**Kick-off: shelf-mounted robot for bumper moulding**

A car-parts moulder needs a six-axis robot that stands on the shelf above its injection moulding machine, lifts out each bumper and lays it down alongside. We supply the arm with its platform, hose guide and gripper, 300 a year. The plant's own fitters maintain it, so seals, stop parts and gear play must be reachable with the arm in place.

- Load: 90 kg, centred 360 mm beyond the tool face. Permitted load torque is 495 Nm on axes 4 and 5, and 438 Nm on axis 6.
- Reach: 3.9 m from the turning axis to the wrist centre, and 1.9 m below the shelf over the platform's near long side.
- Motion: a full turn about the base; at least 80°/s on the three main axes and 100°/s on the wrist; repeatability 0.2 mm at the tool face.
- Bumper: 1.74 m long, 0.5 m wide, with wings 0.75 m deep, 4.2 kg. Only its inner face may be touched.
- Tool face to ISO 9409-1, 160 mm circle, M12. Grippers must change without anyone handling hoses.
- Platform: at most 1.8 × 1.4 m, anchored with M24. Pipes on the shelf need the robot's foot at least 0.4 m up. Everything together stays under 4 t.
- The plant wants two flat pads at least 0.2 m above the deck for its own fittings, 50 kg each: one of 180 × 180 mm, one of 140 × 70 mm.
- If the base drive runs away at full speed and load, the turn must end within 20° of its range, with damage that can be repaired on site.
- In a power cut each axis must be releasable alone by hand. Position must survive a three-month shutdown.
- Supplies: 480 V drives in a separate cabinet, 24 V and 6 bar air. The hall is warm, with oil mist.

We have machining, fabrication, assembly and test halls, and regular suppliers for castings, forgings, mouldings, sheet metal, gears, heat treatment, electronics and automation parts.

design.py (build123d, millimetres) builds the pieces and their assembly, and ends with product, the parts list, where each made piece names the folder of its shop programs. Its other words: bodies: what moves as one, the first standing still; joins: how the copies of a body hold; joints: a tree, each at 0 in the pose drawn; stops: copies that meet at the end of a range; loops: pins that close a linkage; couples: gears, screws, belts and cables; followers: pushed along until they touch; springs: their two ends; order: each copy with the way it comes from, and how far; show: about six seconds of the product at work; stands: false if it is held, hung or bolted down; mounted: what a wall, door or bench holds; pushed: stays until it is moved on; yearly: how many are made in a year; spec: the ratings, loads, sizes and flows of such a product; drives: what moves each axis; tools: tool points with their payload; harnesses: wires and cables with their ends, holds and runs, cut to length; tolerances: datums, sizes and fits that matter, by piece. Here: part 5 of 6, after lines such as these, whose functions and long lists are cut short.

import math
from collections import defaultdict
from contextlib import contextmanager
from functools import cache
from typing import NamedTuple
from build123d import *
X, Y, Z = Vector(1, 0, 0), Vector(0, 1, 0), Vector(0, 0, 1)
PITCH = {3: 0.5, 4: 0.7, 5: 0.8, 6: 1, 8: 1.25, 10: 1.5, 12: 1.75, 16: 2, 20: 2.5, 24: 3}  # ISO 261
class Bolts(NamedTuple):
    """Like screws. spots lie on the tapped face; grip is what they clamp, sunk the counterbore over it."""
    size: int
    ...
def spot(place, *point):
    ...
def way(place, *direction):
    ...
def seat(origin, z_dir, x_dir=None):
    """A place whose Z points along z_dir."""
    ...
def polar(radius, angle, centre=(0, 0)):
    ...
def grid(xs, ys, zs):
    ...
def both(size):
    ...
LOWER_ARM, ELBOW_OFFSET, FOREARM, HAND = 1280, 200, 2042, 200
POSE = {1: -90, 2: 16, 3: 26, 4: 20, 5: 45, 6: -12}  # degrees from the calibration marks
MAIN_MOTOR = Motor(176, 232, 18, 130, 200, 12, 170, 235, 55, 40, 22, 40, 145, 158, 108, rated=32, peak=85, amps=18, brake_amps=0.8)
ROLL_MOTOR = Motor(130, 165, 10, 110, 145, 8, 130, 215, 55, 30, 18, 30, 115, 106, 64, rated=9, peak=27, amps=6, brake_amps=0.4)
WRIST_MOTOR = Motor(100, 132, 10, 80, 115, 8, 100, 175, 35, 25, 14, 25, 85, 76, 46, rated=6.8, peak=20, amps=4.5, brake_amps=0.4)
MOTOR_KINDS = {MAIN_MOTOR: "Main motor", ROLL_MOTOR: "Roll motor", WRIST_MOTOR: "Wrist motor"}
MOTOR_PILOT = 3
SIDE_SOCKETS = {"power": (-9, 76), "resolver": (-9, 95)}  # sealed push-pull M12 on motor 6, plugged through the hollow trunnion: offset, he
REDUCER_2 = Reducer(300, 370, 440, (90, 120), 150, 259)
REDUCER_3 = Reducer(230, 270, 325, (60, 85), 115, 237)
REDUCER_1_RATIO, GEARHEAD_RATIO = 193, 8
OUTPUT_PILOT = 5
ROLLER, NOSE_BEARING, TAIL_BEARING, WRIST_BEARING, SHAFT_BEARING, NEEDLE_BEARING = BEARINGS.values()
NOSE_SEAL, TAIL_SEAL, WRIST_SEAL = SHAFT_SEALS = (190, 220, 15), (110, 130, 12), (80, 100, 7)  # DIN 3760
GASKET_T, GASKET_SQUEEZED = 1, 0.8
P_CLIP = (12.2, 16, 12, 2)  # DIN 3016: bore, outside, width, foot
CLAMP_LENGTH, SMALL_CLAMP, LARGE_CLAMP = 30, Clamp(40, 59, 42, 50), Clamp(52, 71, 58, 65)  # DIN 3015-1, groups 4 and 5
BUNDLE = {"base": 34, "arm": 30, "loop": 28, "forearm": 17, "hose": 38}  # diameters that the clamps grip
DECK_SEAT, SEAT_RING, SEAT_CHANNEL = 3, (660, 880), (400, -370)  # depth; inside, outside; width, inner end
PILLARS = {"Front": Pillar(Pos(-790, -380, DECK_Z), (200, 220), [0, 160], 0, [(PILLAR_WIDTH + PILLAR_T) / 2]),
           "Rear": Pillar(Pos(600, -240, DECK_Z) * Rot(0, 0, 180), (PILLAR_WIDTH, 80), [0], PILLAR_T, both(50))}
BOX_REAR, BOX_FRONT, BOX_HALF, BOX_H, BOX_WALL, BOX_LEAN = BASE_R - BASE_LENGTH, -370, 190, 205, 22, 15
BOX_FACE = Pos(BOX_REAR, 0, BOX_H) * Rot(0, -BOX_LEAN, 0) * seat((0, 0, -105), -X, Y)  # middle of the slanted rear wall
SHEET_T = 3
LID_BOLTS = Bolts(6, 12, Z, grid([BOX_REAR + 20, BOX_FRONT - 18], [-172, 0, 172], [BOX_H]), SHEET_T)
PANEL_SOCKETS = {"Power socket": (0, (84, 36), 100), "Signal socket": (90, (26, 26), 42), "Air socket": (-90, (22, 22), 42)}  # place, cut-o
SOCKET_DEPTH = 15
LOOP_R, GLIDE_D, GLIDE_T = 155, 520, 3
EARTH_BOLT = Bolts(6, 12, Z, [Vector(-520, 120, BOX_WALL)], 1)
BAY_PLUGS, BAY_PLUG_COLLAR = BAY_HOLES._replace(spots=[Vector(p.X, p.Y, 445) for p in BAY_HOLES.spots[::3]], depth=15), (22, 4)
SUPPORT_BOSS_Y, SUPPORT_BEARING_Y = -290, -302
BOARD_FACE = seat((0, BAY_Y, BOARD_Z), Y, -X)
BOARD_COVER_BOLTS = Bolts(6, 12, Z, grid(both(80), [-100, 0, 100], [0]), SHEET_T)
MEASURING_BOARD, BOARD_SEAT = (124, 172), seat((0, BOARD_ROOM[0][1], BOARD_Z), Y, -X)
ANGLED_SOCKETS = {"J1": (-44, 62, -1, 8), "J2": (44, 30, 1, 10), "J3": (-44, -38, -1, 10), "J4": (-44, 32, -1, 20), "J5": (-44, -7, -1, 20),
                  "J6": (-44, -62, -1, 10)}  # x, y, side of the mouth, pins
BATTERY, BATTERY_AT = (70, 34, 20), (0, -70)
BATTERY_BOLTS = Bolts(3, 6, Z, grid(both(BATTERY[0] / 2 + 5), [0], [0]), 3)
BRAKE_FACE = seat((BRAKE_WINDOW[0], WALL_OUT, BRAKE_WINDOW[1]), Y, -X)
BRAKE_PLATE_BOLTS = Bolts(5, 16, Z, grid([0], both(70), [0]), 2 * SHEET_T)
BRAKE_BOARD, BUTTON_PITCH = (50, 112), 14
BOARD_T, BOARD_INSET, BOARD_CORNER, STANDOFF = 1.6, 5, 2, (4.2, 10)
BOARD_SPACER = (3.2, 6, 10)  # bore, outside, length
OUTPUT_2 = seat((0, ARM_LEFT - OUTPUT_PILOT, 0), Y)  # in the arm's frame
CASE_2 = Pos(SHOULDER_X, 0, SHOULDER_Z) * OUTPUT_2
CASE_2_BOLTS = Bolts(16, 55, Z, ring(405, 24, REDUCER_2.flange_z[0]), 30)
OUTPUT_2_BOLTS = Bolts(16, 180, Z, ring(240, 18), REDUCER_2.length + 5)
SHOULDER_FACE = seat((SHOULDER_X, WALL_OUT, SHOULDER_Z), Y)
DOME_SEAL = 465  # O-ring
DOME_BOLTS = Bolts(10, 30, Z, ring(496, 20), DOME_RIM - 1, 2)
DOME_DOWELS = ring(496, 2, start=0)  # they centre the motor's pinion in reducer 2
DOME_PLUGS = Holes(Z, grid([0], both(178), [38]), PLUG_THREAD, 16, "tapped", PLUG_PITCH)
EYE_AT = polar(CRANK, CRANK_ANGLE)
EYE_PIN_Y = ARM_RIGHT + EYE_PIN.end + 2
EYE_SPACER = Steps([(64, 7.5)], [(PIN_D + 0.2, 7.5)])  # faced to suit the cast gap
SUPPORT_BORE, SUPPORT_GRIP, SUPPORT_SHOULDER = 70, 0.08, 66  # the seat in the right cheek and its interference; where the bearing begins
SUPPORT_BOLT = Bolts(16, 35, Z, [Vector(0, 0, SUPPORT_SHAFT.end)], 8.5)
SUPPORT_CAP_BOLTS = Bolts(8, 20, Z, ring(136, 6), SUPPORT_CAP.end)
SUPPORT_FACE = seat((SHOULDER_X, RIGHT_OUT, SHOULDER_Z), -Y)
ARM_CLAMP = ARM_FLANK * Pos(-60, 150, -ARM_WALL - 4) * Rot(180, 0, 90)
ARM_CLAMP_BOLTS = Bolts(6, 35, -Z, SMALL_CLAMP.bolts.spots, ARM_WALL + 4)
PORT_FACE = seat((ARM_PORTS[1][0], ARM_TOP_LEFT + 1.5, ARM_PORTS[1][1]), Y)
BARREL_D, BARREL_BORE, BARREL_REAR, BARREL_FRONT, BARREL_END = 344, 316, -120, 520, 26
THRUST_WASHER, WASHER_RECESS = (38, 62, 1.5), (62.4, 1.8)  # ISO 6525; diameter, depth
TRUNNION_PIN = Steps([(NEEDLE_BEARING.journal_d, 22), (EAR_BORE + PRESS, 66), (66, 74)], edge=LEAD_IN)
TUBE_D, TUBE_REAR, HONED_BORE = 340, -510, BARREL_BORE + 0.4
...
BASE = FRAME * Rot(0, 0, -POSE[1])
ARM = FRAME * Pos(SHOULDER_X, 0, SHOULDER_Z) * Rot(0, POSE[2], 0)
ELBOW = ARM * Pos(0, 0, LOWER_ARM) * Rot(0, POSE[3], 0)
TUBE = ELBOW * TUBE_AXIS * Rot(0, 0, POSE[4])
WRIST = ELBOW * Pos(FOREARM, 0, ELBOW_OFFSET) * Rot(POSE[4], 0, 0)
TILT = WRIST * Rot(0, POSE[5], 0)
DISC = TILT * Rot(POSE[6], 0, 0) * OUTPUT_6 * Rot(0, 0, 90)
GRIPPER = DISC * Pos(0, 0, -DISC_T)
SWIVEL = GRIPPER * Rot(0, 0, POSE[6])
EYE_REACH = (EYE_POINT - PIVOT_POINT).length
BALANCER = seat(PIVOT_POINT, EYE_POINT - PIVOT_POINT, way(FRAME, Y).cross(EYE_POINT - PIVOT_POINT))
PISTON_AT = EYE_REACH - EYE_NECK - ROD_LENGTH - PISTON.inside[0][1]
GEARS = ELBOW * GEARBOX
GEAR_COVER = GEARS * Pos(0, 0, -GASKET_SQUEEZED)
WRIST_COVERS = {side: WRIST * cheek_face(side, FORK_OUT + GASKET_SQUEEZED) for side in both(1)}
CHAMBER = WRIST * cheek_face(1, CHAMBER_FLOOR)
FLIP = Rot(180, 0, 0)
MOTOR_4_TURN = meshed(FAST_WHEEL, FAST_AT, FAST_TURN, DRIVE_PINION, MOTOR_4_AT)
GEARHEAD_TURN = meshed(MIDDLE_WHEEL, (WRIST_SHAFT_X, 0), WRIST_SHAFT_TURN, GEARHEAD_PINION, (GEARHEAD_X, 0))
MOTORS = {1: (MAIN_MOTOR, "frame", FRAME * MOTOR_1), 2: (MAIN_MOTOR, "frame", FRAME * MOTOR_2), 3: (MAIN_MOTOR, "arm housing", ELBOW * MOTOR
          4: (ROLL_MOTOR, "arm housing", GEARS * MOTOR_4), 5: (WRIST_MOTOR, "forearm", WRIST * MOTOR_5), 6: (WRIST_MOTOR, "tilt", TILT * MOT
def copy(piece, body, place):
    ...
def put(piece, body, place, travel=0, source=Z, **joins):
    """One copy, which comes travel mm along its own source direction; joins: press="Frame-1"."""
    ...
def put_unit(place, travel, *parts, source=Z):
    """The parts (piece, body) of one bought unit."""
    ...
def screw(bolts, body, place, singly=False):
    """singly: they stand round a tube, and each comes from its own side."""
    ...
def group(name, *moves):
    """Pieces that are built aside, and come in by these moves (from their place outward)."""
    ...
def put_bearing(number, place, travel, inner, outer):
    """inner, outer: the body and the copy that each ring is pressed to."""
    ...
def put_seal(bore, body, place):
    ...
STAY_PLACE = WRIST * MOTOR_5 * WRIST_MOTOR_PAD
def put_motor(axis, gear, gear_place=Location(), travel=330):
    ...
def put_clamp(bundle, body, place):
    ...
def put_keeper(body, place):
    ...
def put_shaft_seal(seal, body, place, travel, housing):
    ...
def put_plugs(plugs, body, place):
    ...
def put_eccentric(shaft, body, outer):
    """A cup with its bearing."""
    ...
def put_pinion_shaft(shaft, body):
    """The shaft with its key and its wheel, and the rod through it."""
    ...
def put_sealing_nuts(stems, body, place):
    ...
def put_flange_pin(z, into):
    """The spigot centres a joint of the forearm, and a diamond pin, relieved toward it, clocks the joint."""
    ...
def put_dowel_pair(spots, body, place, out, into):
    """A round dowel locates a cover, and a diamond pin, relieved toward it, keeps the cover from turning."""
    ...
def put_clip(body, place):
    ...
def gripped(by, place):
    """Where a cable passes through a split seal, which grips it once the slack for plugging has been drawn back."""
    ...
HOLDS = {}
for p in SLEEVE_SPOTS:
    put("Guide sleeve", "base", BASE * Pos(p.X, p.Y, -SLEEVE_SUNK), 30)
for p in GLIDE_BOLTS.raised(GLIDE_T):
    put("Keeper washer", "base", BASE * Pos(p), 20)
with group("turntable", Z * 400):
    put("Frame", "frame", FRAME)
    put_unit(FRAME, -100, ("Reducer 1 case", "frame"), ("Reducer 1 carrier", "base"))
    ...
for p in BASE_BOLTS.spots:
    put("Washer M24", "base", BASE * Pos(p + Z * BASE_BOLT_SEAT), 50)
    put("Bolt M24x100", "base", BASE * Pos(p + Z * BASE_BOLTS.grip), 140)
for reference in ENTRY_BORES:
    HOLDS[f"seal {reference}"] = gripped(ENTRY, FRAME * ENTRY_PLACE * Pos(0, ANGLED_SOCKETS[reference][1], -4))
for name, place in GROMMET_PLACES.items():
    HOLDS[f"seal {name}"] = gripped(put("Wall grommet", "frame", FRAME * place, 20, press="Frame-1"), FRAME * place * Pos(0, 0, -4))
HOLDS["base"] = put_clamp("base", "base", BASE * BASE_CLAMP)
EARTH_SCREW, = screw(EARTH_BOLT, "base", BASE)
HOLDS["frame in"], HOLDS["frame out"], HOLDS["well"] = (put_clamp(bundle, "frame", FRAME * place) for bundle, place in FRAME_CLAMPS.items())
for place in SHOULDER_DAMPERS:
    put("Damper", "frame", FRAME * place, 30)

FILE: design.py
for name in PANEL_SOCKETS:
    put(name, "base", BASE * BOX_FACE, 30)
    screw(socket_bolts(name), "base", BASE * BOX_FACE)

# axis 2
with group("reducer 2", way(FRAME, Y) * 200):
    put_unit(FRAME * CASE_2, 0, ("Reducer 2 case", "frame")).append(copy("Reducer 2 carrier", "lower arm", ARM * OUTPUT_2))
    put_seal(CASE_SEALS[REDUCER_2], "frame", FRAME * CASE_2 * case_seal(REDUCER_2))
    put_seal(CARRIER_SEAL, "lower arm", ARM * OUTPUT_2)
screw(CASE_2_BOLTS, "frame", FRAME * CASE_2)
with group("lower arm", way(FRAME, Y) * -(OUTPUT_PILOT + 2), way(FRAME, 500, 0, 300)):
    put("Lower arm", "lower arm", ARM)
    HOLDS["arm"] = {"by": put("Arm clamp", "lower arm", ARM * ARM_CLAMP, 30), "at": spot(ARM * ARM_CLAMP, 0, 0, SMALL_CLAMP.height / 2), "along": way(ARM * ARM_CLAMP, X)}
    screw(ARM_CLAMP_BOLTS, "lower arm", ARM * ARM_CLAMP)
screw(OUTPUT_2_BOLTS, "lower arm", ARM * OUTPUT_2)
SUPPORT = ARM * seat((0, SUPPORT_BEARING_Y + SUPPORT_SHOULDER, 0), -Y)
put("Support shaft", "lower arm", SUPPORT, 160, press="Lower arm-1")
put_bearing("22310", SUPPORT * Pos(0, 0, SUPPORT_SHOULDER), 90, ("lower arm", "Support shaft-1"), ("frame", "Frame-1"))
put("Support washer", "lower arm", SUPPORT * Pos(0, 0, SUPPORT_SHOULDER + ROLLER.width), 50)
screw(SUPPORT_BOLT, "lower arm", SUPPORT)
put("Support cap", "frame", FRAME * SUPPORT_FACE, 50)
screw(SUPPORT_CAP_BOLTS, "frame", FRAME * SUPPORT_FACE)
put_dowel_pair(DOME_DOWELS, "frame", FRAME * SHOULDER_FACE, Z, "Frame-1")
with group("shoulder cover", way(FRAME, Y) * 50):
    put("Shoulder cover", "frame", FRAME * SHOULDER_FACE)
    put_seal(DOME_SEAL, "frame", FRAME * SHOULDER_FACE)
screw(DOME_BOLTS, "frame", FRAME * SHOULDER_FACE)
put_plugs(DOME_PLUGS, "frame", FRAME * SHOULDER_FACE)
put_motor(2, "Reducer 2 input gear")
put("Port grommet", "lower arm", ARM * PORT_FACE, 30, press="Lower arm-1")
for place in ELBOW_DAMPERS:
    put("Damper", "lower arm", ARM * ELBOW_FACE * place, 30)

# balancer: closed on a press; while it is pinned or unpinned, the press tool in the end cover's port carries the springs
PISTON_PLACE = BALANCER * Pos(0, 0, PISTON_AT)
EYE = BALANCER * seat((0, -EYE_WIDTH / 2, EYE_REACH), Y, Z)
with group("balancer", way(BALANCER, Z) * -1000):
    put("Balancer barrel", "balancer", BALANCER)
    for n, face in enumerate(TRUNNION_FACES, 1):
        put("Thrust washer", "balancer", BALANCER * face * Pos(0, 0, -NEEDLE_BEARING.width - WASHER_RECESS[1]), 40)
        put_bearing("NA4910", BALANCER * face * Pos(0, 0, -NEEDLE_BEARING.width), 40, ("frame", f"Trunnion pin-{n}"), ("balancer", "Balancer barrel-1"))
    for name, spring in SPRINGS.items():
        put(name, "balancer", PISTON_PLACE * Pos(0, 0, spring[4]), -1000)
    with group("piston", way(BALANCER, Z) * -1150):
        put("Piston", "piston", PISTON_PLACE)
        put("Spring guide", "piston", PISTON_PLACE * Pos(0, 0, SPRING_SEATS[1]), 30, weld="Piston-1")
        put("Piston rod", "piston", PISTON_PLACE * Pos(0, 0, PISTON.inside[0][1]), 650)
        for turn in (0, 180):
            put("Guide ring", "piston", PISTON_PLACE * Pos(0, 0, GUIDE_RING_Z) * Rot(0, 0, turn), 170, X)
        put("Bolt M24x65", "piston", PISTON_PLACE * FLIP, 70)
    with group("balancer tube", way(BALANCER, Z) * -420):
        put("Balancer tube", "balancer", BALANCER * Pos(0, 0, TUBE_REAR))
        put("Tube front flange", "balancer", BALANCER * Pos(0, 0, BARREL_REAR - FACED_FLANGE_T), 40, weld="Balancer tube-1")
        put("Tube rear flange", "balancer", BALANCER * Pos(0, 0, TUBE_REAR), -40, weld="Balancer tube-1")
        put("Tube boss", "balancer", BALANCER * seat((-TUBE_D / 2, 0, TUBE_BOSS_Z), -X), 30, weld="Balancer tube-1")
    screw(BARREL_BOLTS, "balancer", BALANCER, singly=True)
    put("End cover", "balancer", BALANCER * Pos(0, 0, TUBE_REAR), -30)
    screw(END_COVER_BOLTS, "balancer", BALANCER * Pos(0, 0, TUBE_REAR))
    GLAND = BALANCER * Pos(0, 0, BARREL_FRONT)
    with group("rod gland", way(BALANCER, Z) * 180):
        put("Rod gland", "balancer", GLAND)
        put("Rod bush", "balancer", GLAND * Pos(0, 0, GLAND_BORE[1][1]), 70, press="Rod gland-1")
        put("Rod wiper", "balancer", GLAND * Pos(0, 0, GLAND_BORE[1][1] + ROD_BUSH.end), 20, press="Rod gland-1")
    screw(GLAND_BOLTS, "balancer", GLAND)
    put("Rod stud", "piston", BALANCER * Pos(0, 0, EYE_REACH - EYE_NECK + 27), 50)
    with group("rod eye", way(BALANCER, Z) * 50):
        put("Rod eye", "piston", EYE)
        put_bearing("22310", EYE, 50, ("lower arm", "Eye pin-1"), ("piston", "Rod eye-1"))
for face in EAR_FACES:
    put("Trunnion pin", "frame", FRAME * face * Pos(0, 0, -TRUNNION_PIN.end), 90, press="Frame-1")
    put("Grease nipple", "frame", FRAME * face, 15)

for place in EAR_KEEPERS:
    put_keeper("frame", FRAME * place)
for z in (-EYE_SPACER.end, EYE_WIDTH):
    put("Eye spacer", "lower arm", EYE * Pos(0, 0, z), 500, X)
put("Eye pin", "lower arm", ARM * seat((EYE_AT[0], EYE_PIN_Y, EYE_AT[1]), -Y), 350, press="Lower arm-1")
put_keeper("lower arm", ARM * EYE_KEEPER)
put("Port plug", "balancer", BALANCER * Pos(0, 0, TUBE_REAR) * seat(JACK_PORT.spots[0], JACK_PORT.out), 25)

# arm housing with axis 4 and reducer 3
with group("arm housing", way(ELBOW, Y) * 100):
    put("Arm housing", "arm housing", ELBOW)
    put_bearing("32932", TUBE * Pos(0, 0, NOSE_BEARING_X), 70, ("forearm", "Tube shaft-1"), ("arm housing", "Arm housing-1"))
    put_shaft_seal(NOSE_SEAL, "arm housing", TUBE * Pos(0, 0, HOUSING_FRONT - NOSE_SEAL[2]), 30, "Arm housing-1")
    put("Tube shaft", "forearm", TUBE, 560)
    put_bearing("32926", TUBE * Pos(0, 0, TAIL_BEARING_X + TAIL_BEARING.width) * FLIP, 190, ("forearm", "Tube shaft-1"), ("arm housing", "Arm housing-1"))
    put("Lock nut", "forearm", TUBE * Pos(0, 0, TAIL_BEARING_X - LOCK_NUT[2]), -150)  # drawn up until the bearings have their rolling torque, and locked
    for shaft in CASE_SEATS:
        put_eccentric(shaft, "arm housing", outer=False)
    for floor in TUBE_KEYWAYS:
        put("Key 16", "forearm", TUBE * floor, 20)
    for shaft in CASE_SEATS:
        put_pinion_shaft(shaft, "arm housing")
    put("Tube wheel", "forearm", TUBE * Pos(0, 0, WHEEL_X), -100, press="Tube shaft-1")
    for shaft in CASE_SEATS:
        put_eccentric(shaft, "arm housing", outer=True)
    put_dowel_pair(COVER_DOWELS, "arm housing", GEARS, -Z, "Arm housing-1")
    put("Gear case gasket", "arm housing", GEARS * Pos(0, 0, -CASE_DEPTH - GASKET_T), -100)
    put("Gear cover", "arm housing", GEAR_COVER, -100)
    screw(COVER_BOLTS, "arm housing", GEAR_COVER)
    put_sealing_nuts(COVER_STEMS, "arm housing", GEAR_COVER)
    put_shaft_seal(TAIL_SEAL, "arm housing", GEAR_COVER * CUP_FACE * Pos(0, 0, -TAIL_SEAL[2]), 30, "Gear cover-1")
    put("Cable cup", "arm housing", GEAR_COVER * CUP_FACE, 20)
    screw(CABLE_CUP_BOLTS, "arm housing", GEAR_COVER * CUP_FACE)
    GROMMET = GEAR_COVER * CUP_FACE * Pos(0, 0, CABLE_CUP.inside[1][1])
    HOLDS["tube"] = {"by": put("Grommet", "arm housing", GROMMET, 30), "at": spot(GROMMET, 0, 0, 6), "along": way(GROMMET, Z)}
    put_plugs(COVER_PLUGS, "arm housing", GEAR_COVER)
    put_plugs(HOUSING_PLUGS, "arm housing", ELBOW)
    put_motor(4, "Drive pinion", Pos(0, 0, -MOTOR_PILOT) * Rot(0, 0, MOTOR_4_TURN))
    with group("reducer 3", way(ELBOW, Y) * -60):
        put_unit(ELBOW * OUTPUT_3, 0, ("Reducer 3 case", "arm housing")).append(copy("Reducer 3 carrier", "lower arm", ARM * ELBOW_FACE))
        put_seal(CASE_SEALS[REDUCER_3], "arm housing", ELBOW * OUTPUT_3 * case_seal(REDUCER_3))
    screw(CASE_3_BOLTS._replace(spots=[p for p in CASE_3_BOLTS.spots if p not in FINGER_SPOTS]), "arm housing", ELBOW * OUTPUT_3)
    put("Stop finger", "arm housing", ELBOW * OUTPUT_3 * Pos(0, 0, FINGER_Z), -70)
    screw(FINGER_BOLTS, "arm housing", ELBOW * OUTPUT_3)
screw(OUTPUT_3_BOLTS, "lower arm", ARM * ELBOW_FACE)
put_motor(3, "Reducer 3 input gear")
CABLE_SHELF = ELBOW * CABLE_PAD
put("Cable plate", "arm housing", CABLE_SHELF, 20)
screw(CABLE_PLATE_BOLTS, "arm housing", CABLE_SHELF)
HOLDS["elbow"] = put_clamp("arm", "arm housing", CABLE_SHELF * CABLE_PLATE_CLAMP)
JUNCTION, AIR_UNIT = CABLE_SHELF * JUNCTION_BOX_AT, CABLE_SHELF * REGULATOR_AT
for name, place, bolts in (("Junction box", JUNCTION, JUNCTION_BOX_BOLTS), ("Pressure regulator", AIR_UNIT, REGULATOR_BOLTS)):
    put(name, "arm housing", place, 70)
    screw(bolts, "arm housing", place)

# forearm
put_flange_pin(SHAFT_FACE, "Tube shaft-1")
behind = put("Forearm tube", "forearm", TUBE * Pos(0, 0, SHAFT_FACE), 30)
screw(flange_bolts(SHAFT_FACE, Z), "forearm", TUBE, singly=True)
for x in (SHAFT_FACE + FOREARM_TUBE, SHAFT_FACE + FOREARM_TUBE + EXTENSION):
    put_flange_pin(x, behind)
    behind = put("Extension", "forearm", TUBE * Pos(0, 0, x), 30)
    screw(flange_bolts(x, -Z), "forearm", TUBE, singly=True)
put_flange_pin(FOREARM - WRIST_LENGTH, behind)

# wrist
with group("wrist", way(WRIST, X) * 260):
    put("Wrist housing", "forearm", WRIST)
    put_eccentric("Wrist shaft", "forearm", outer=False)
    put("Gearhead eccentric", "forearm", CHAMBER * GEARHEAD_SEAT * Pos(0, 0, -GEARHEAD_PILOT_LENGTH), 80)
    # the gearhead's face and screws are set in a flange sealant that stays soft, which is not drawn
    GEARHEAD_OUTPUT = WRIST * GEARHEAD_FACE * Rot(0, 0, GEARHEAD_TURN)
    put_unit(WRIST * GEARHEAD_FACE, -320, ("Gearhead case", "forearm")).append(copy("Gearhead shaft", "gearhead shaft", GEARHEAD_OUTPUT))
    for p in GEARHEAD_BOLTS.raised(GEARHEAD_GRIP):
        put("Gearhead washer", "forearm", WRIST * GEARHEAD_FACE * Pos(p), 60)
    screw(GEARHEAD_BOLTS, "forearm", WRIST * GEARHEAD_FACE)
    put_motor(5, "Gearhead input gear")
    HOLDS["wrist"] = put_clamp("forearm", "forearm", STAY_PLACE * STAY_CLAMP)
    for p in WRIST_DAMPERS.spots:
        put("Wrist damper", "forearm", WRIST * seat(p, WRIST_DAMPERS.out), 20)
    with group("tilt", way(WRIST, X) * 300):
        put("Tilt housing", "tilt", TILT)
        put_seal(HUB_SEAL, "tilt", TILT * HUB_SEAL_PLACE)
        with group("axis 6", way(TILT, X) * 280):
            put_unit(TILT * OUTPUT_6, 0, ("Reducer 6 case", "tilt")).append(copy("Reducer 6 carrier", "tool", DISC))
            put_motor(6, "Reducer 6 input gear")
        screw(CASE_6_BOLTS._replace(spots=[p + Z * DISC_T for p in CASE_6_BOLTS.spots if p.Y > STOP_FOOT[0][1]]), "tilt", SWIVEL)
        put("Rotation stop", "tilt", SWIVEL, -40, Y)
        screw(STOP_FOOT_BOLTS, "tilt", SWIVEL)
        put("Tool disc", "tool", DISC, -20)
        screw(OUTPUT_6_BOLTS, "tool", DISC)
    for side, trunnion in ((1, "Tilt wheel"), (-1, "Hollow trunnion")):
        put_shaft_seal(WRIST_SEAL, "forearm", WRIST * cheek_face(side, WRIST_BEARING_Y - 0.5) * FLIP, -90, "Wrist housing-1")
        put_bearing("32916", WRIST * cheek_face(side, WRIST_BEARING_Y), 80, ("tilt", trunnion + "-1"), ("forearm", "Wrist housing-1"))
    put("Preload ring", "tilt", TILT * cheek_face(-1, TRUNNION_SEAT + HUB), 60)
    for p in TRUNNION_DOWELS:
        put("Spring pin", "tilt", TILT * cheek_face(1, TRUNNION_SEAT) * Pos(p - Z * DOWEL[1] / 2), 100, press="Tilt housing-1")
    for side, trunnion in ((1, "Tilt wheel"), (-1, "Hollow trunnion")):
        put(trunnion, "tilt", TILT * cheek_face(side, TRUNNION_SEAT), 100)
        screw(TRUNNION_BOLTS, "tilt", TILT * cheek_face(side, TRUNNION_SEAT))
    put_pinion_shaft("Wrist shaft", "forearm")
    put_eccentric("Wrist shaft", "forearm", outer=True)
    with group("gearhead pinion", way(CHAMBER, Z) * 90):
        PINION = GEARHEAD_OUTPUT * Pos(0, 0, GEARHEAD_NOSE) * FLIP
        put("Gearhead pinion", "gearhead shaft", PINION, press="Gearhead shaft-1")
        put("Key 6", "gearhead shaft", PINION * GEARHEAD_KEYWAY, 30)
    put_dowel_pair(WRIST_DOWELS, "forearm", WRIST * cheek_face(1), Z, "Wrist housing-1")
    put("Wrist gasket", "forearm", WRIST * cheek_face(1), 30)
    put("Wrist gear cover", "forearm", WRIST_COVERS[1], 50)
    screw(WRIST_COVER_BOLTS, "forearm", WRIST_COVERS[1])
    put_sealing_nuts(WRIST_STEM, "forearm", WRIST_COVERS[1])
    put_plugs(WRIST_PLUGS, "forearm", WRIST_COVERS[1])
screw(flange_bolts(FOREARM - WRIST_LENGTH, -Z), "forearm", TUBE, singly=True)
TRUNNION, SEAL = TILT * cheek_face(-1, TRUNNION_SEAT), TILT * cheek_face(-1, TRUNNION_SEAL_Y)
put("Trunnion seal", "tilt", SEAL, 60, press="Hollow trunnion-1")
for which in SIDE_SOCKETS:
    HOLDS[f"seal {which}"] = gripped("Trunnion seal-1", SEAL * Pos(*seal_hole(which), TRUNNION_SEAL / 2))
HOLDS["cheek"] = put_clip("forearm", WRIST * CHEEK_CLIP)
for p in CARRIER_BOLTS.spots:
    put("Carrier spacer", "tilt", TRUNNION * Pos(p), 60)
CARRIER = TRUNNION * Pos(0, 0, HOLLOW_TRUNNION.end + CARRIER_SPACER[2])
with group("cable carrier", way(CARRIER, Z) * 40):
    put("Cable carrier", "tilt", CARRIER)
    HOLDS["carrier"] = put_clip("tilt", CARRIER * CARRIER_CLIP)
screw(CARRIER_BOLTS, "tilt", TRUNNION)

# hose guide
for x in TOP_PADS:
    put("Rail block", "arm housing", ELBOW * Pos(x, 0, TOP_PAD_Z), 60)
    screw(TOP_PAD_BOLTS, "arm housing", ELBOW * Pos(x, 0, TOP_PAD_Z))
VALVES, INPUTS = ELBOW * VALVE_FACE * Pos(*VALVE_ISLAND_AT, VALVE_PLATE_T), ELBOW * IO_FACE
with group("hose guide", way(ELBOW, Z) * 200):
    put("Rail", "arm housing", ELBOW * RAIL_PLACE)
    put("Rail strap", "arm housing", ELBOW * RAIL_LINE * seat((RAIL_STRAP_X, 0, 0), X), -150, tie="Rail-1")
    put("Valve plate", "arm housing", ELBOW * VALVE_FACE, -20)
    screw(RAIL_BOLTS, "arm housing", ELBOW * VALVE_FACE)
    for name, face in (("Clamp plate", CLAMP_PLATE_FACE), ("Guide plate", GUIDE_PLATE_FACE)):
        put(name, "arm housing", ELBOW * face, 20)
        screw(CLAMP_PLATE_BOLTS, "arm housing", ELBOW * face)
    HOLDS["mouth"], HOLDS["rail"] = (put_clamp("hose", "arm housing", ELBOW * place) for place in (VALVE_FACE * MOUTH_CLAMP, CLAMP_PLATE_FACE * RAIL_CLAMP))
    HOLDS["bus"] = put_clip("arm housing", ELBOW * RAIL_CLIP)
    GUIDE = ELBOW * GUIDE_PLATE_FACE * Pos(0, 0, CLAMP_PLATE_T)
    put("Conduit guide", "arm housing", GUIDE, 20)
    screw(GUIDE_BOLTS, "arm housing", GUIDE)
    for name, place, bolts in (("Valve island", VALVES, VALVE_BOLTS), ("Input module", INPUTS, IO_BOLTS)):
        put(name, "arm housing", place, 20)
        screw(bolts, "arm housing", place)
for x in TOP_PADS:
    screw(BLOCK_BOLTS, "arm housing", ELBOW * Pos(x, 0, TOP_PAD_Z))

# boards and the covers over the harness
for p in BOARD_BOLTS.spots:
    put("Board spacer", "frame", FRAME * BOARD_SEAT * Pos(p), 60)
put("Measuring board", "frame", FRAME * BOARD_SEAT * Pos(0, 0, BOARD_SPACER[2]), 60)
screw(BOARD_BOLTS, "frame", FRAME * BOARD_SEAT)
BOARD_LID, BRAKE_LID = (FRAME * face * Pos(0, 0, GASKET_SQUEEZED) for face in (BOARD_FACE, BRAKE_FACE))
put("Board gasket", "frame", FRAME * BOARD_FACE, 30)
with group("board cover", way(FRAME, Y) * 60):
    put("Board cover", "frame", BOARD_LID)
    BATTERY_PLACE = BOARD_LID * Pos(*BATTERY_AT) * Rot(0, 180, 0)
    put("Battery", "frame", BATTERY_PLACE, 30)
    screw(BATTERY_BOLTS, "frame", BATTERY_PLACE)
screw(BOARD_COVER_BOLTS, "frame", BOARD_LID)
for p in BAY_PLUGS.spots:
    put("Thread plug", "frame", FRAME * seat(p, BAY_PLUGS.out), 25)
put("Brake gasket", "frame", FRAME * BRAKE_FACE, 30)
with group("brake release", way(FRAME, Y) * 90):
    put("Brake plate", "frame", BRAKE_LID)
    buttons = [put("Release button", "frame", BRAKE_LID * Pos(*p, SHEET_T), 20) for p in BUTTONS]
    for p in board_holes(BRAKE_BOARD):
        put("Standoff", "frame", BRAKE_LID * Pos(p) * FLIP, 15)
    screw(Bolts(3, 6, Z, board_holes(BRAKE_BOARD), SHEET_T), "frame", BRAKE_LID)
    put("Brake board", "frame", BRAKE_LID * Pos(0, 0, -STANDOFF[1] - BOARD_T), -30, solder=buttons)
    screw(Bolts(3, 6, -Z, board_holes(BRAKE_BOARD), BOARD_T), "frame", BRAKE_LID * Pos(0, 0, -STANDOFF[1]))
put("Button guard", "frame", BRAKE_LID * Pos(0, 0, SHEET_T), 30)
screw(BRAKE_PLATE_BOLTS, "frame", BRAKE_LID)
put("Box lid", "base", BASE * Pos(0, 0, BOX_H), 20)
screw(LID_BOLTS, "base", BASE)
put("Wrist gasket", "forearm", WRIST * cheek_face(-1), 30)
put("Wrist cable cover", "forearm", WRIST_COVERS[-1], 30)
screw(WRIST_COVER_BOLTS, "forearm", WRIST_COVERS[-1])

# gripper
put("Tool dowel", "tool", GRIPPER * Pos(TOOL_CIRCLE / 2, 0, -TOOL_DOWEL[1] / 2), -20, press="Tool disc-1")
put("Tool adapter", "tool", GRIPPER, -20)
screw(ADAPTER_BOLTS, "tool", GRIPPER)
put_unit(GRIPPER, -80, ("Changer master", "tool"), ("Changer tool side", "tool")).append(copy("Changer swivel", "tilt", SWIVEL))
screw(CHANGER_BOLTS, "tool", GRIPPER)
screw(STOP_TIP_BOLTS, "tilt", SWIVEL)
HOLDS["tool"] = put_clamp("hose", "tilt", SWIVEL * HOSE_CLAMP)
put("Gripper plate", "tool", GRIPPER * Pos(0, 0, BEAM_TOP), -20)
screw(GRIPPER_PLATE_BOLTS, "tool", GRIPPER)


def stem_places(stem, side, row):
    """A stem's clamp on its profile, and the cup on its tip."""
    cos, sin = polar(1, stem.dip)
    aim, over, out = Vector(side * cos, 0, -sin), Vector(side * sin, 0, cos), Y * row * stem.face
    lip = Vector(side * stem.lip[0], row * BEAM_Y, stem.lip[1]) + out * PROFILE / 2
    return (GRIPPER * seat(lip - aim * stem.reach + over * STEM_OFFSET, out, out.cross(over)),
            GRIPPER * seat(lip - aim * CUP[1] + out * STEM_CLAMP[1] / 2, aim, out if stem.on_upright else over))


def put_slot_nut(place, along, travel):
    """Under the screw at this place; it is slid in along its slot."""
    put("Slot nut", "tool", seat(place.position, way(place, Z), way(GRIPPER, along)), travel, X)


def put_cup(body, place, last=False):
    name = put("Suction cup", body, place, 20)
    if last:
        put("Blanking plug", body, place * CUP_PORTS[0], 20, press=name)
    return name, place


QUARTERS = [(side, row) for row in both(1) for side in both(1)]
UNDER_BEAMS = GRIPPER * Pos(0, 0, BEAM_TOP - PROFILE)
WING_CYLINDERS, CUPS = [], {}
for row in both(1):
    y = row * BEAM_Y
    with group(f"beam {'right' if y < 0 else 'left'}", way(GRIPPER, Z) * -60):
        put("Beam", "tool", GRIPPER * seat((-BEAM_LENGTH / 2, y, BEAM_TOP - PROFILE / 2), X))
        for side, x in zip(both(1), LEG_XS):
            upright = GRIPPER * Pos(side * UPRIGHT_X, y, BEAM_TOP) * Rot(0, 0, 90 - 90 * side)
            high, flank = upright * Pos(PROFILE / 2, 0, POST_LENGTH) * FLIP, side * row * PROFILE / 2
            gusset_seats = [upright * seat((along, flank, up), Y * flank) for along, up in GUSSET_SPOTS]
            stems = {name: stem_places(stem, side, row) for name, stem in STEMS.items()}
            for place in (*gusset_seats[:0:-1], stems["floor"][0], stems["corner"][0], *[UNDER_BEAMS * Pos(side * at, y) * FLIP for at in CROSS_BAR_XS]):
                put_slot_nut(place, side * X, BEAM_LENGTH / 3)
            foot = GRIPPER * Pos(x, y, BUMPER_FLOOR + CUP[1])
            put("Post", "tool", foot, -20)
            screw(POST_HEAD_BOLT, "tool", foot)
            CUPS[side, row, "post"] = put_cup("tool", foot * FLIP * Rot(0, 0, 90 - 90 * side))
            put("Post", "tool", upright, 20)
            screw(POST_FOOT_BOLT, "tool", upright)
            for place in (gusset_seats[0], stems["side"][0], high * BRACKET_SEATS[1]):
                put_slot_nut(place, Z, POST_LENGTH)
            put("Gusset", "tool", upright * seat((0, flank + BRACKET_T * (flank > 0), 0), -Y), -flank)
            for place in gusset_seats:
                screw(BRACKET_BOLT, "tool", place)
            put("Wing arm", "tool", upright * seat((-WING_ARM_HOLES[0], 0, POST_LENGTH + PROFILE / 2), X), 20, Y)
            screw(POST_HEAD_BOLT, "tool", upright)
            put_slot_nut(high * BRACKET_SEATS[0], side * X, WING_ARM)
            put("Angle bracket", "tool", high, 30, (X + Z).normalized())
            for place in BRACKET_SEATS:
                screw(BRACKET_BOLT, "tool", high * place)
            WING_CYLINDERS.append(upright * seat((WING_CYLINDER_X - UPRIGHT_X, 0, POST_LENGTH + PROFILE + CYLINDER[1] / 2), X))
            wing = f"wing {len(WING_CYLINDERS)}"
            put_unit(WING_CYLINDERS[-1], 30, ("Cylinder barrel", "tool"), ("Cylinder rod", wing), source=Y)
            screw(CYLINDER_BOLTS, "tool", WING_CYLINDERS[-1])
            CUPS[side, row, "wing"] = put_cup(wing, WING_CYLINDERS[-1] * Pos(0, 0, ROD_TIP) * Rot(0, 0, 90), last=True)
            for name, (clamp, tip) in stems.items():
                holder = put("Stem clamp", "tool", clamp, 20)
                put(STEMS[name].piece, "tool", tip * FLIP, -80, clamp=holder)
                screw(STEM_BOLT, "tool", clamp)
                CUPS[side, row, name] = put_cup("tool", tip, last=name == "corner")
screw(BEAM_BOLTS, "tool", GRIPPER)
for side in both(1):
    for name, x in zip(("inner", "outer"), CROSS_BAR_XS):
        bar = UNDER_BEAMS * Pos(side * x, 0) * FLIP
        HOLDS[name, side] = {"tie": put("Cross bar", "tool", bar, 20), "at": spot(bar, 0, 0, BRACKET_T + 14), "along": way(bar, X)}
        screw(BRACKET_BOLT._replace(spots=grid([0], both(BEAM_Y), [0])), "tool", bar)
put("Manifold", "tool", GRIPPER * Pos(*MANIFOLD_AT), 20, Y)
screw(MANIFOLD_BOLT, "tool", GRIPPER)

for place, source in zip(SENSOR_PLACES, (Y, Z)):
    put("Part sensor", "tool", GRIPPER * place, 150, way(place.inverse(), source))
    screw(SENSOR_BOLT, "tool", GRIPPER * place)
put("Bumper", "tool", GRIPPER, -800)

# ================================================================ wiring
#
# Rails, all from the controller's cabinet through the sockets of the base:
#   motor phases   480 V from six drives, which limit the current; at rated torque 18 A for axes 1 to 3, 6 A for axis 4 and 4.5 A for 5 and 6; one screened cable a motor, with its earth
#   +24V           0.1 A for the measuring board, which feeds and reads the six resolvers and the windings' thermistors; when the rail is off,
#                  BRAKE_24V or the fused 7.2 V battery feeds the board, whose processor goes on counting turns with the converters shut down
#   RELEASE        24 V, 3.6 A: the controller's output that lifts all brakes; it drops with the drives' contactors at an emergency stop
#   BRAKE_24V      24 V for the six release buttons; each brake is reached through the brake board and its motor's signal cable
#   TOOL_24V, air  24 V, 1 A with the fieldbus through the junction box, and 6 bar through the regulator, to the valve island and the input module;
#                  the module reads the changer's lock switch, the vacuum switch, the two part sensors and the four cylinders' switches

PHASES = {"U": "brown", "V": "black", "W": "grey", "PE": "green-yellow"}
CORE_COLOURS = ["white", "brown", "green", "yellow", "grey", "pink", "blue", "red", "black", "violet"]  # DIN 47100
TOOL_NETS = ["SCREEN", "TOOL_24V", "TOOL_0V", "CAN_H", "CAN_L"]  # DeviceNet on M12
SENSOR_NETS = ["TOOL_24V", "TOOL_0V", "LOCKED", "VACUUM", "PART", "TIP", *[f"WING{n}" for n in range(1, 5)]]


def signal_nets(axis):
    """Resolver, thermistor (the six lie in series) and brake."""
    return [f"EXCITE_{'A' if axis < 4 else 'B'}", "GND", f"SIN{axis}", "REF", f"COS{axis}", "REF", f"PTC{axis}", f"PTC{axis + 1}" if axis < 6 else "GND", f"BRAKE{axis}", "GND"]


BOARD_SOCKETS = {"J1": ["+24V", "GND", "A", "B", "BRAKE_24V", "RELEASE", "GND", None], "J2": signal_nets(1), "J3": signal_nets(2), "J4": signal_nets(3) + signal_nets(4),
                 "J5": signal_nets(5) + signal_nets(6), "J6": ["BRAKE_24V", "RELEASE", "GND", "GND", *[f"BRAKE{axis}" for axis in POSE]]}
BOARD_TAIL = 84  # from a seal to its plug on the measuring board


def end(on, by, place, **more):
    return {"on": on, "by": by, "at": place.position, "out": way(place, Z), "row": way(place, X), **more}


def board_end(reference):
    return {"board": "Measuring board-1", "ref": reference, "keyed": "label"} | ({"out": way(FRAME, -ANGLED_SOCKETS[reference][2] * X)} if reference in ANGLED_SOCKETS else {})


def motor_copy(axis, part):
    motor = MOTORS[axis][0]
    return f"{MOTOR_KINDS[motor]} {part}-{sum(MOTORS[n][0] is motor for n in range(1, axis + 1))}"


def motor_end(axis, which):
    motor, _, place = MOTORS[axis]
    if axis == 6:  # the power plug is S-coded, for 630 V
        return end("Wrist motor socket housing-1", "M12 12" if which == "resolver" else "M12 power 4", place * side_socket(which), fitted_in_place=True, after="@wrist")
    plug = "M12 12" if which == "resolver" else "M23 4" if motor is MAIN_MOTOR else "M17 4"
    return end(motor_copy(axis, "cap"), plug, place * motor_socket(motor, which), keyed="label", fitted_in_place=True)


def breakout(place, at, along):
    return {"at": spot(place, at), "along": way(place, along).normalized()}


def led(place, *points):
    return [spot(place, p) for p in points]


def power_cable(axis, to):
    motor = MOTORS[axis][0]
    return {"kind": f"4x{4 if motor is MAIN_MOTOR else 0.75 if axis < 6 else 0.5} screened robot cable", "from": "power", "to": to,
            "cores": [[phase if phase == "PE" else f"{phase}{axis}", str(4 * axis - 4 + pin), str(pin), colour, motor.amps * (phase != "PE")]
                      for pin, (phase, colour) in enumerate(PHASES.items(), 1)]}


def signal_cable(axis, source, to, first=0):
    return {"kind": f"10x{0.25 if axis < 4 else 0.14} screened robot cable", "from": source, "to": to,
            "cores": [[net, str(first + pin), str(pin), CORE_COLOURS[pin - 1], MOTORS[axis][0].brake_amps if pin > 8 else 0.02]
                      for pin, net in enumerate(signal_nets(axis), 1)]}


def tool_cable(source, to, first=0):
    return {"kind": "5x0.34 screened robot cable", "from": source, "to": to,
            "cores": [[net, str(first + pin), str(pin), CORE_COLOURS[pin - 1], 1 if "TOOL" in net else 0.05] for pin, net in enumerate(TOOL_NETS, 1)]}


def sensor_cable(nets, source="a", to="b"):
    return {"kind": f"{len(nets)}x0.25 robot cable", "from": source, "to": to, "cores": [[net, str(pin), str(pin), CORE_COLOURS[pin - 1], 0.1] for pin, net in enumerate(nets, 1)]}


def coil():
    """Round axis 5, from the clip in the cheek to the clip on the carrier."""
    turn, count = 2 * 360 + 90 + POSE[5] - CARRIER_ANGLE, 16
    low, high = CHAMBER_FLOOR + P_CLIP[1] / 2, TRUNNION_SEAT + HOLLOW_TRUNNION.end + CARRIER_SPACER[2] - P_CLIP[1] / 2
    return [spot(WRIST * cheek_face(-1, low + (high - low) * k / count), polar(COIL_R - 12, 90 - turn * k / count)) for k in range(1, count)]


def base_loop():
    """From the tunnel round axis 1; its last stretch climbs over its first and up into the sleeve."""
    z = DECK_SEAT + GLIDE_T + BUNDLE["base"] / 2
    return led(BASE, (-300, -12, 42), (-190, -45, 30), *[(*polar(LOOP_R + 10, angle), z) for angle in range(235, 476, 30)],
               *[(*polar(r, angle), height) for r, angle, height in ((LOOP_R, 510, 35), (LOOP_R - 5, 545, 55), (115, 580, 70), (90, 615, 88), (50, 645, 130), (15, 660, 210))])


def hose(d, colour, source, to):
    return {"kind": f"{colour} PU hose", "d": d, "from": source, "to": to}


def lead(name, source, to, run, cover=None, **content):
    """A harness of one run, from end a to end b."""
    return {"name": name, "ends": {"a": source, "b": to}, "runs": [{"via": ["a", *run, "b"]} | ({"cover": cover} if cover else {})], **content}


def panel_end(name, by, **more):
    return end(f"{name}-1", by, BASE * BOX_FACE * Pos(PANEL_SOCKETS[name][0], 0, -SOCKET_DEPTH) * FLIP, **more)


AIR_FEEDS = {"air": "white", "ejectors": "green"}
PACK_HOSES = {  # outlet, diameter, colour, length to the conduit's mouth, bow
    "lock": (0, 6, "blue", 365, [(-80, 150, 50), (-120, 195, 60), (-165, 170, 75), (-135, 125, 55)]), "unlock": (1, 6, "blue", 255, [(-60, 140, 20), (-100, 160, 25)]),
    "wings out": (3, 6, "black", 220, [(-55, 120, 25)]), "wings in": (5, 6, "green", 260, [(-20, 115, 35)]), "vacuum": (2, 10, "red", 210, [(-70, 125, 8)])}
HARNESSES = [
    {"name": "Robot", "after": "Pressure regulator-1",
     "ends": {"power": panel_end("Power socket", "mould", amps=35), "signal": panel_end("Signal socket", "mould"), "air": panel_end("Air socket", "fitting"),
              **{reference: board_end(reference) for reference in ("J1", "J4", "J5")},
              **{f"power {axis}": motor_end(axis, "power") for axis in POSE},
              **{f"signal {axis}": motor_end(axis, "resolver") for axis in range(3, 7)},
              "box": end("Junction box-1", "M12 5", JUNCTION * JUNCTION_PORTS[0], fitted_in_place=True), "regulator": end("Pressure regulator-1", "fitting", AIR_UNIT * REGULATOR_PORTS[0])},
     "holds": {name: HOLDS[name] for name in ("base", "frame in", "frame out", "well", "arm", "elbow", "tube", "wrist", "cheek", "carrier",
                                              "seal power", "seal resolver", "seal J1", "seal J4", "seal J5")} | {
         "board": breakout(FRAME, (120, 125, 600), (-1, 8, 3)), "motors": breakout(ELBOW, (215, 150, -135), (2, 0.3, 3)),
         "motor 4": breakout(ELBOW, (285, 195, 130), (0, 1, 6))},
     "runs": [{"via": ["power", 235, "base"], "cover": "ties"}, ["signal", 260, "base"], ["air", 260, "base"],
              {"via": ["base", 1950, *base_loop(), *led(FRAME, (0, 0, 380), (40, 15, 455)), "frame in"], "cover": "braid"},
              ["frame in", 170, "frame out"],
              {"via": ["frame in", 470, *led(FRAME, (215, 75, 505), (205, 150, 600), (105, 175, 690)), "well"], "cover": "conduit 21"},
              {"via": ["well", 785, *led(FRAME, (-20, 185, 865), (-200, 185, 780), (-290, 170, 630), (-220, 160, 562)), "power 1"], "cover": "conduit 21"},
              {"via": ["frame in", 865, *led(FRAME, (190, 90, 470), (190, 240, 500), (290, 330, 440), (500, 440, 385)), "power 2"], "cover": "orange sleeve"},
              {"via": ["frame out", 275, *led(FRAME, (170, 45, 520), (130, 85, 575)), "board"], "cover": "ties"},
              *[["board", length, f"seal {reference}", BOARD_TAIL, reference] for reference, length in (("J1", 114), ("J4", 105), ("J5", 110))],
              {"via": ["frame out", 980, *led(FRAME, (450, 10, 470), (630, -10, 530)), *led(ARM, (70, -20, 80), (60, -10, 330)), "arm"], "cover": "braid"},
              {"via": ["arm", 1400, *led(ARM, (50, -200, 780), (40, -280, 940), (40, -235, 1025)),
                       *led(ELBOW, (100, -175, -190), (0, -125, -210), (-110, -70, -205), (-170, 20, -200), (-130, 115, -210)), "elbow"], "cover": "braid"},
              {"via": ["elbow", 285, *led(ELBOW, (110, 140, -205)), "motors"], "cover": "braid"},
              ["motors", 255, *led(ELBOW, (270, 180, -45)), "power 3"], ["motors", 290, *led(ELBOW, (260, 225, -45)), "signal 3"],
              {"via": ["motors", 305, *led(ELBOW, (285, 150, -10)), "motor 4"], "cover": "braid"}, ["motor 4", 165, "power 4"], ["motor 4", 145, "signal 4"],
              ["elbow", 440, *led(ELBOW, (120, 150, -235), (195, 225, -240), (150, 295, -236)), "box"], ["elbow", 320, *led(ELBOW, (110, 135, -222), (165, 175, -215)), "regulator"],
              {"via": ["elbow", 1135, *led(ELBOW, (80, 120, -205), (105, 110, -150), (20, 110, -120), (-170, 120, -110), (-330, 100, -70), (-440, 55, 40), (-470, 15, 160)), "tube"], "cover": "braid"},
              ["tube", 1860, *led(TUBE, (0, 0, 0), (0, 0, 800)), "wrist"],
              ["wrist", 115, "power 5"], ["wrist", 130, "signal 5"],
              ["wrist", 675, *led(WRIST, (-490, -63, 0), (-300, -66, 0), (-215, -100, 25), (-130, -120, 62)), "cheek"],
              ["cheek", 855, *coil(), "carrier"],
              *[["carrier", length, *led(TILT, (-18, -149, 55), (-2, -143, 12)), f"seal {which}", stub, to]
                for which, length, stub, to in (("power", 155, 14, "power 6"), ("resolver", 150, 20, "signal 6"))]],
     "cables": [*[power_cable(axis, f"power {axis}") for axis in POSE],
                signal_cable(3, "J4", "signal 3"), signal_cable(4, "J4", "signal 4", 10), signal_cable(5, "J5", "signal 5"), signal_cable(6, "J5", "signal 6", 10),
                {"kind": "7x0.75 screened robot cable", "from": "signal", "to": "J1",
                 "cores": [[net, str(pin), str(pin), CORE_COLOURS[pin - 1], 3.6 if pin > 4 else 0.2] for pin, net in enumerate(BOARD_SOCKETS["J1"][:7], 1)]},
                tool_cable("signal", "box", 7), hose(10, "blue", "air", "regulator")]},
    lead("Motor 1 signal", board_end("J2"), motor_end(1, "resolver") | {"exit": way(FRAME, Y), "row": Z}, [BOARD_TAIL, "seal", 59], holds={"seal": HOLDS["seal J2"]},
         cables=[signal_cable(1, "a", "b")], after="Pressure regulator-1"),
    lead("Motor 2 signal", board_end("J3"), motor_end(2, "resolver"), [BOARD_TAIL, "seal", 805, *led(FRAME, (120, 185, 540), (155, 165, 535), (195, 240, 525), (290, 345, 450), (500, 485, 400))],
         holds={"seal": HOLDS["seal J3"]}, cables=[signal_cable(2, "a", "b")], after="Pressure regulator-1"),
    lead("Brakes", board_end("J6"), {"board": "Brake board-1", "ref": "J1"}, [BOARD_TAIL, "seal", 330, *led(FRAME, (122, 150, 520), (200, 110, 545), (270, 135, 595)), "grommet", 34], "tape",
         holds={"seal": HOLDS["seal J6"], "grommet": HOLDS["seal brakes"]}, after="Pressure regulator-1",
         wires=[[net, f"a.{pin}", f"b.{pin}", f"AWG20 {CORE_COLOURS[pin - 1]}", 3.6 if pin < 3 else 1.8 if pin < 5 else 0.8] for pin, net in enumerate(BOARD_SOCKETS["J6"], 1)]),
    lead("Battery", end("Battery-1", "lead", BATTERY_PLACE * seat((-20, BATTERY[1] / 2, 8), Y)), board_end("J7"), [100], after="Battery-1",
         wires=[["BATTERY", "a.1", "b.1", "AWG24 red", 0.2], ["GND", "a.2", "b.2", "AWG24 black", 0.2]]),
    lead("Earth", end("Power socket-1", "ferrule", BASE * BOX_FACE * Pos(PANEL_SOCKETS["Power socket"][0] + 36, 0, -SOCKET_DEPTH) * FLIP),
         end(EARTH_SCREW, "ring M6", BASE * seat(EARTH_BOLT.spots[0], -X, Z)), [195], after="Power socket-1", wires=[["PE", "a.1", "b.1", "6 mm2 green-yellow"]]),
    lead("Valve bus", end("Junction box-1", "M12 5", JUNCTION * JUNCTION_PORTS[1]), end("Input module-1", "M12 5", INPUTS * IO_PORTS[0]),
         [1000, *led(ELBOW, (-160, 335, -195), (-150, 360, -100), (0, 365, -65), (135, 340, 5), (210, 280, 140), (220, 245, 290)), "clip", 325, *led(ELBOW, (185, 280, 475), (105, 350, 440))], "conduit 8.5",
         holds={"clip": HOLDS["bus"]}, cables=[tool_cable("a", "b")]),
    lead("Valve link", end("Input module-1", "M12 5", INPUTS * IO_PORTS[1]), end("Valve island-1", "M12 5", VALVES * VALVE_PORTS["bus"]),
         [505, *led(INPUTS, (70, -50, 130), (170, -85, 70), (270, 0, 20))], "blue sleeve", cables=[tool_cable("a", "b")]),
    {"name": "Valve air",
     "ends": {**{f"from {name}": end("Pressure regulator-1", "fitting", AIR_UNIT * port) for name, port in zip(AIR_FEEDS, REGULATOR_PORTS[1:])},
              **{name: end("Valve island-1", "fitting", VALVES * VALVE_PORTS[name]) for name in AIR_FEEDS}},
     "holds": {"strap": {"by": "tape", "on": "Rail strap-1"} | breakout(ELBOW * RAIL_LINE, (RAIL_STRAP_X, RAIL / 2 + RAIL_STRAP[1] + 10, 0), Z),
               "pair": breakout(ELBOW, (-70, 212, -228), -X)},
     "runs": [*[[f"from {name}", 103, "pair"] for name in AIR_FEEDS], {"via": ["pair", 890, *led(ELBOW, (-295, 225, -165), (-365, 230, -40), (-345, 240, 200)), "strap"], "cover": "ties"},
              ["strap", 218, *led(ELBOW, (-300, 215, 515)), "air"], ["strap", 240, *led(ELBOW, (-310, 220, 545)), "ejectors"]],
     "cables": [hose(10, colour, f"from {name}", name) for name, colour in AIR_FEEDS.items()]},
    # The ranges are the bare robot's; as with any large tool, the controller keeps the wrist from folding this gripper into the forearm.
    {"name": "Hose pack",
     "ends": {**{name: end("Valve island-1", "fitting", VALVES * VALVE_OUTLETS[k]) for name, (k, *_) in PACK_HOSES.items()}, "changer": end("Changer swivel-1", "fitting", SWIVEL * SWIVEL_INLET),
              "inputs": end("Input module-1", "M12 12", INPUTS * SENSOR_PORT), "signals": end("Changer swivel-1", "M12 12", SWIVEL * SWIVEL_SIGNALS, exit=way(SWIVEL, X), row=way(SWIVEL, Z))},
     "holds": {name: HOLDS[name] for name in ("mouth", "rail", "tool")},
     "runs": [*[[name, length, *led(VALVES, *bow), "mouth"] for name, (*_, length, bow) in PACK_HOSES.items()],
              ["inputs", 405, *led(VALVES, (-95, -30, 180), (-75, 70, 130), (-90, 125, 65)), "mouth"], ["tool", 95, "changer"], ["tool", 138, "signals"],
              {"via": ["mouth", 695, *led(ELBOW, (230, 195, 503), (380, 175, 458), (560, 145, 445)), "rail",
                       3100, *led(ELBOW, (850, 160, 265), (950, 200, 50), (1050, 205, -50), (1170, 205, -90), (1280, 205, -35), (1335, 200, 90), (1350, 200, 210)),
                       *led(GUIDE, *[(x, 0, CONDUIT_GUIDE.height / 2) for x in both(GUIDE_LENGTH / 2)]), *led(ELBOW, (1630, 240, 215), (1800, 290, 75)),
                       *led(GRIPPER, (-345, 280, -175), (-345, 245, -385), (-255, 215, -505), (-125, 190, -535), (5, 160, -460), (75, 140, -320)), "tool"], "cover": "conduit 29"}],
     "cables": [*[hose(d, colour, name, "changer") for name, (_, d, colour, *_) in PACK_HOSES.items()], sensor_cable(SENSOR_NETS, "inputs", "signals")]},
]


def cup_end(side, row, which, port):
    name, place = CUPS[side, row, which]
    return end(name, "fitting", place * CUP_PORTS[port])


def wing_harness(side):
    """The bundle that runs between the beams and up to one wing: vacuum for its cups, and two hoses and the switch's lead for each cylinder."""
    ends, cables = {}, []
    holds = {"inner": HOLDS["inner", side], "outer": HOLDS["outer", side], "fan": breakout(GRIPPER, (side * 160, 0, -245), (side, 0, -0.8)),
             "wing": breakout(GRIPPER, (side * 615, 0, -170), (side * 0.4, 0, 1))}
    runs = [["fan", 155, "inner", 180, "outer"], {"via": ["outer", 295, "wing"], "cover": "ties"}]

    def branch(name, source, first, to, last, *points, start="fan", way_in=()):
        ends.update({f"from {name}": source, name: to})
        runs.extend([[f"from {name}", first, *led(GRIPPER, *way_in), start], ["wing", last, *led(GRIPPER, *points), name]])
        return f"from {name}", name

    for row in both(1):
        n = QUARTERS.index((side, row)) + 1
        cylinder, barrel, inward = WING_CYLINDERS[n - 1], f"Cylinder barrel-{n}", way(GRIPPER, -row * Y)
        for k, stroke in enumerate(("out", "in")):
            banjo = seat(spot(cylinder * CYLINDER_PORTS[k], 0, 0, -BANJO[0] / 2) + inward * BANJO[0] / 2, inward, way(GRIPPER, X))
            cables.append(hose(8, "red", *branch(f"{stroke} {n}", end("Changer tool side-1", "fitting", GRIPPER * CHANGER_PORTS[side, row, k]), (99, 95)[k], end(barrel, "fitting", banjo), (280, 285)[k])))
        cables.append(hose(8, "red", *branch(f"cups {n}", end("Manifold-1", "fitting", GRIPPER * Pos(*MANIFOLD_AT) * MANIFOLD_WING_PORTS[n - 1]), (430, 345, 440, 345)[n - 1],
                                             cup_end(side, row, "side", 1), 340, (side * 680, row * 10, -95), (side * 765, row * 25, -150), start="inner", way_in=[(40 + side * 60, 50, -410)])))
        cables.append(sensor_cable([*SENSOR_NETS[:2], f"WING{n}"], *branch(f"switch {n}", end("Changer tool side-1", "M8 3", GRIPPER * CHANGER_SOCKETS[side, row], keyed="label"), 60 if row < 0 else 69,
                                                                           end(barrel, "M8 3", cylinder * CYLINDER_SWITCH, keyed="label", exit=inward, row=way(GRIPPER, X)), 300)))
    if side < 0:
        cables.append(sensor_cable([*SENSOR_NETS[:2], "TIP"], *branch("sensor", end("Changer tool side-1", "M8 3", GRIPPER * CHANGER_WING_SOCKET, keyed="label"), 56,
                                                                      end("Part sensor-2", "M8 3", GRIPPER * SENSOR_PLACES[1] * PART_SOCKET, keyed="label"), 180)))
    return {"name": f"{'Right' if side < 0 else 'Left'} wing", "ends": ends, "holds": holds, "runs": runs, "cables": cables}


HARNESSES += [wing_harness(side) for side in both(1)]
# in each quarter of the gripper, vacuum goes from the manifold through the three lower cups, and from the side cup on to the cylinder's
for n, ((side, row), first) in enumerate(zip(QUARTERS, (455, 430, 355, 280)), 1):
    ways = [(end("Manifold-1", "fitting", GRIPPER * Pos(*MANIFOLD_AT) * MANIFOLD_PORTS[n]), "post", first, [(20 + 33 * n, 185, -605), (side * 70, row * BEAM_Y, -630)]),
            (cup_end(side, row, "post", 0), "floor", 315, [(side * 320, row * 110, -570)]), (cup_end(side, row, "floor", 0), "corner", 200, []),
            (cup_end(side, row, "side", 0), "wing", 300, [(side * 770, row * 195, -170), (side * 785, row * 120, -85)])]
    HARNESSES += [lead(f"Hose {n}{letter}", source, cup_end(side, row, to, 1), [length, *led(GRIPPER, *points)], cables=[hose(8, "red", "a", "b")])
                  for letter, (source, to, length, points) in zip("abcd", ways)]
HARNESSES.append(lead("Vacuum switch", end("Changer tool side-1", "M8 3", GRIPPER * CHANGER_VACUUM_SOCKET, keyed="label"), end("Manifold-1", "M8 3", GRIPPER * Pos(*MANIFOLD_AT) * VACUUM_SWITCH, keyed="label"),
                      [300, *led(GRIPPER, (-18, 150, -275), (-5, 135, -400))], cables=[sensor_cable([*SENSOR_NETS[:2], "VACUUM"])]))
HARNESSES.append(lead("Part sensor", end("Changer tool side-1", "M8 3", GRIPPER * CHANGER_PART_SOCKET, keyed="label"), end("Part sensor-1", "M8 3", GRIPPER * SENSOR_PLACES[0] * PART_SOCKET, keyed="label"),
                      [345, *led(GRIPPER, (-105, 130, -265), (-140, 135, -400))], cables=[sensor_cable([*SENSOR_NETS[:2], "PART"])]))
HARNESSES.append(lead("Vacuum", end("Changer tool side-1", "fitting", GRIPPER * CHANGER_OUTLET), end("Manifold-1", "fitting", GRIPPER * Pos(*MANIFOLD_AT) * MANIFOLD_PORTS[0]),
                      [420, *led(GRIPPER, (5, 130, -290), (15, 165, -440), (20, 205, -530))], cables=[hose(8, "red", "a", "b")]))

# ================================================================ the product

ORANGE, BLUE, SLATE = "#ee5a24 paint", "#0d4596 paint", "#3a4350 paint"
IRON, GEAR_STEEL, SHAFT_STEEL, PLATE_STEEL, ALUMINIUM = "ductile iron", "case-hardening steel 16MnCr5", "alloy steel 42CrMo4", "mild steel S235", "aluminium 6061-T6"
MADE = [  # material, finish, pieces
    (PLATE_STEEL, SLATE, ["Foot plate", "Riser side", "Riser end", "Riser web"]),
    (PLATE_STEEL, BLUE, ["Deck", "Pillar web", *[f"{which} pillar {part}" for which in PILLARS for part in ("side", "cap")]]),
    (IRON, ORANGE, ["Base", "Frame", "Shoulder cover", "Lower arm", "Balancer barrel", "End cover", "Arm housing", "Forearm tube", "Tilt housing", "Tube shaft", "Rod eye"]),
    ("aluminium A356", ORANGE, ["Extension", "Wrist housing", "Gear cover", "Wrist gear cover", "Wrist cable cover"]),
    ("structural steel S355", ORANGE, ["Balancer tube", "Tube front flange", "Tube rear flange", "Tube boss", "Rod gland", "Support cap", "Stop finger"]),
    ("wear steel 450 HB", ORANGE, ["Stop pawl"]),
    ("aluminium 1050-H14", "aluminium", ["Crush block"]),
    ("acetal (POM)", "black plastic", ["Glide disc"]),
    ("structural steel S355", "blackened steel", ["Piston", "Spring guide", "Guide sleeve", "Eye spacer", "Support washer", "Preload ring"]),
    (SHAFT_STEEL, "steel", ["Eye pin", "Support shaft", "Hollow trunnion", "Tool disc", "Pawl pin", "Inner eccentric", "Outer eccentric", "Gearhead eccentric"]),
    ("steel C45", "steel", ["Cable sleeve", "Long setting rod", "Short setting rod"]),
    (SHAFT_STEEL, ORANGE, ["Trunnion pin"]),
    ("hardened shaft steel", "chrome", ["Piston rod"]),
    ("spring steel", "blackened steel", list(SPRINGS)),
    ("rubber NBR", "black rubber", ["Gear case gasket", "Wrist gasket", "Board gasket", "Brake gasket"]),  # aramid-filled sheet, which bears the screws' preload
    (GEAR_STEEL, "steel", [*WHEELS, *PINION_SHAFTS, "Tilt wheel", "Drive pinion", "Gearhead pinion"]),
    ("steel DC01", ORANGE, ["Box lid", "Board cover", "Brake plate"]),
    (PLATE_STEEL, ORANGE, ["Connector plate"]),
    (PLATE_STEEL, "black paint", ["Rotation stop"]),
    ("ASA", "black plastic", ["Button guard"]),
    ("FR4", "green plastic", ["Measuring board", "Brake board"]),
    (ALUMINIUM, "aluminium", ["Cable plate", "Cable stay", "Cable carrier", "Clamp plate", "Guide plate", "Valve plate", "Gripper plate", "Rail block", "Gusset", "Cross bar", *STEM_LENGTHS]),
    (ALUMINIUM, "black paint", ["Cable cup", "Tool adapter"]),
    ("aluminium 6063-T6", "aluminium", list(PROFILES)),
]


def bought(name, finish, material, grams=None, *threads):
    piece = {"bought": name, "finish": finish, "material": material, "threads": [thread for pattern in threads for thread in pattern]}
    return piece | {"grams": grams} if grams else piece


def female(holes):
    return [{"male": False, "d": holes.d, "pitch": holes.pitch, "from": p, "to": p - holes.out * holes.depth} for p in holes.spots]


def male(d, length, fine=0):
    return [{"male": True, "d": d, "pitch": fine or PITCH[d], "from": [0, 0, 0], "to": [0, 0, -length]}]


def motor_pieces(motor, name, grams):
    looks = {"housing": (ORANGE, "aluminium"), "stator": ("copper", "steel"), "rotor": ("steel", "steel"), "brake": ("blackened steel", "steel"), "resolver": ("brass", "steel"), "cap": (ORANGE, "aluminium")}
    return {f"{MOTOR_KINDS[motor]} {part}": bought(name, *look, mass, *map(female, MOTOR_PADS[motor] if part == "housing" else [])) for (part, look), mass in zip(looks.items(), grams)}


def reducer_pieces(axis, name, finish, grams, case_threads, carrier_threads):
    return {f"Reducer {axis} case": bought(name, finish, "steel", grams[0], *map(female, case_threads)),
            f"Reducer {axis} carrier": bought(name, "blackened steel", "steel", grams[1], *map(female, carrier_threads)),
            f"Reducer {axis} input gear": bought(name, "steel", "steel", grams[2])}


PAINTED_SCREWS = {(6, 12), (6, 20), (6, 50), (8, 20), (10, 30), (12, 35), (12, 50), (16, 110)}  # their heads are painted with the robot
WRIST_MOTOR_NAME = "AC servo motor 480 V, 6.8 Nm at 4.5 A, to 4000 rpm, with 24 V brake, thermistor and resolver"
GEARHEAD_NAME = f"right-angle hypoid gearbox {GEARHEAD_RATIO}:1, 60 Nm, 7 kN on its keyed hollow shaft, 3 arcmin"
CHANGER_NAME, CYLINDER_NAME = "pneumatic swivel tool changer 150 kg with lock switch, rotary union for 6 air lines and 12-way slip ring", "pneumatic cylinder 18 x 40, through rod, 6 bar, with end switch"
BOUGHT = {
    **motor_pieces(MAIN_MOTOR, "AC servo motor 480 V, 32 Nm at 18 A, to 4000 rpm, with 24 V brake, thermistor and resolver", (6000, 11000, 6000, 4000, 400, 1100)),
    **motor_pieces(ROLL_MOTOR, "AC servo motor 480 V, 9 Nm at 6 A, to 4000 rpm, with 24 V brake, thermistor and resolver", (3800, 4800, 3200, 1900, 300, 700)),
    **motor_pieces(WRIST_MOTOR, WRIST_MOTOR_NAME, (1900, 2600, 1500, 1000, 250, 250)),
    "Wrist motor socket housing": bought(WRIST_MOTOR_NAME, ORANGE, "aluminium", 1900),
    "Wrist motor plain cap": bought(WRIST_MOTOR_NAME, ORANGE, "aluminium", 230),
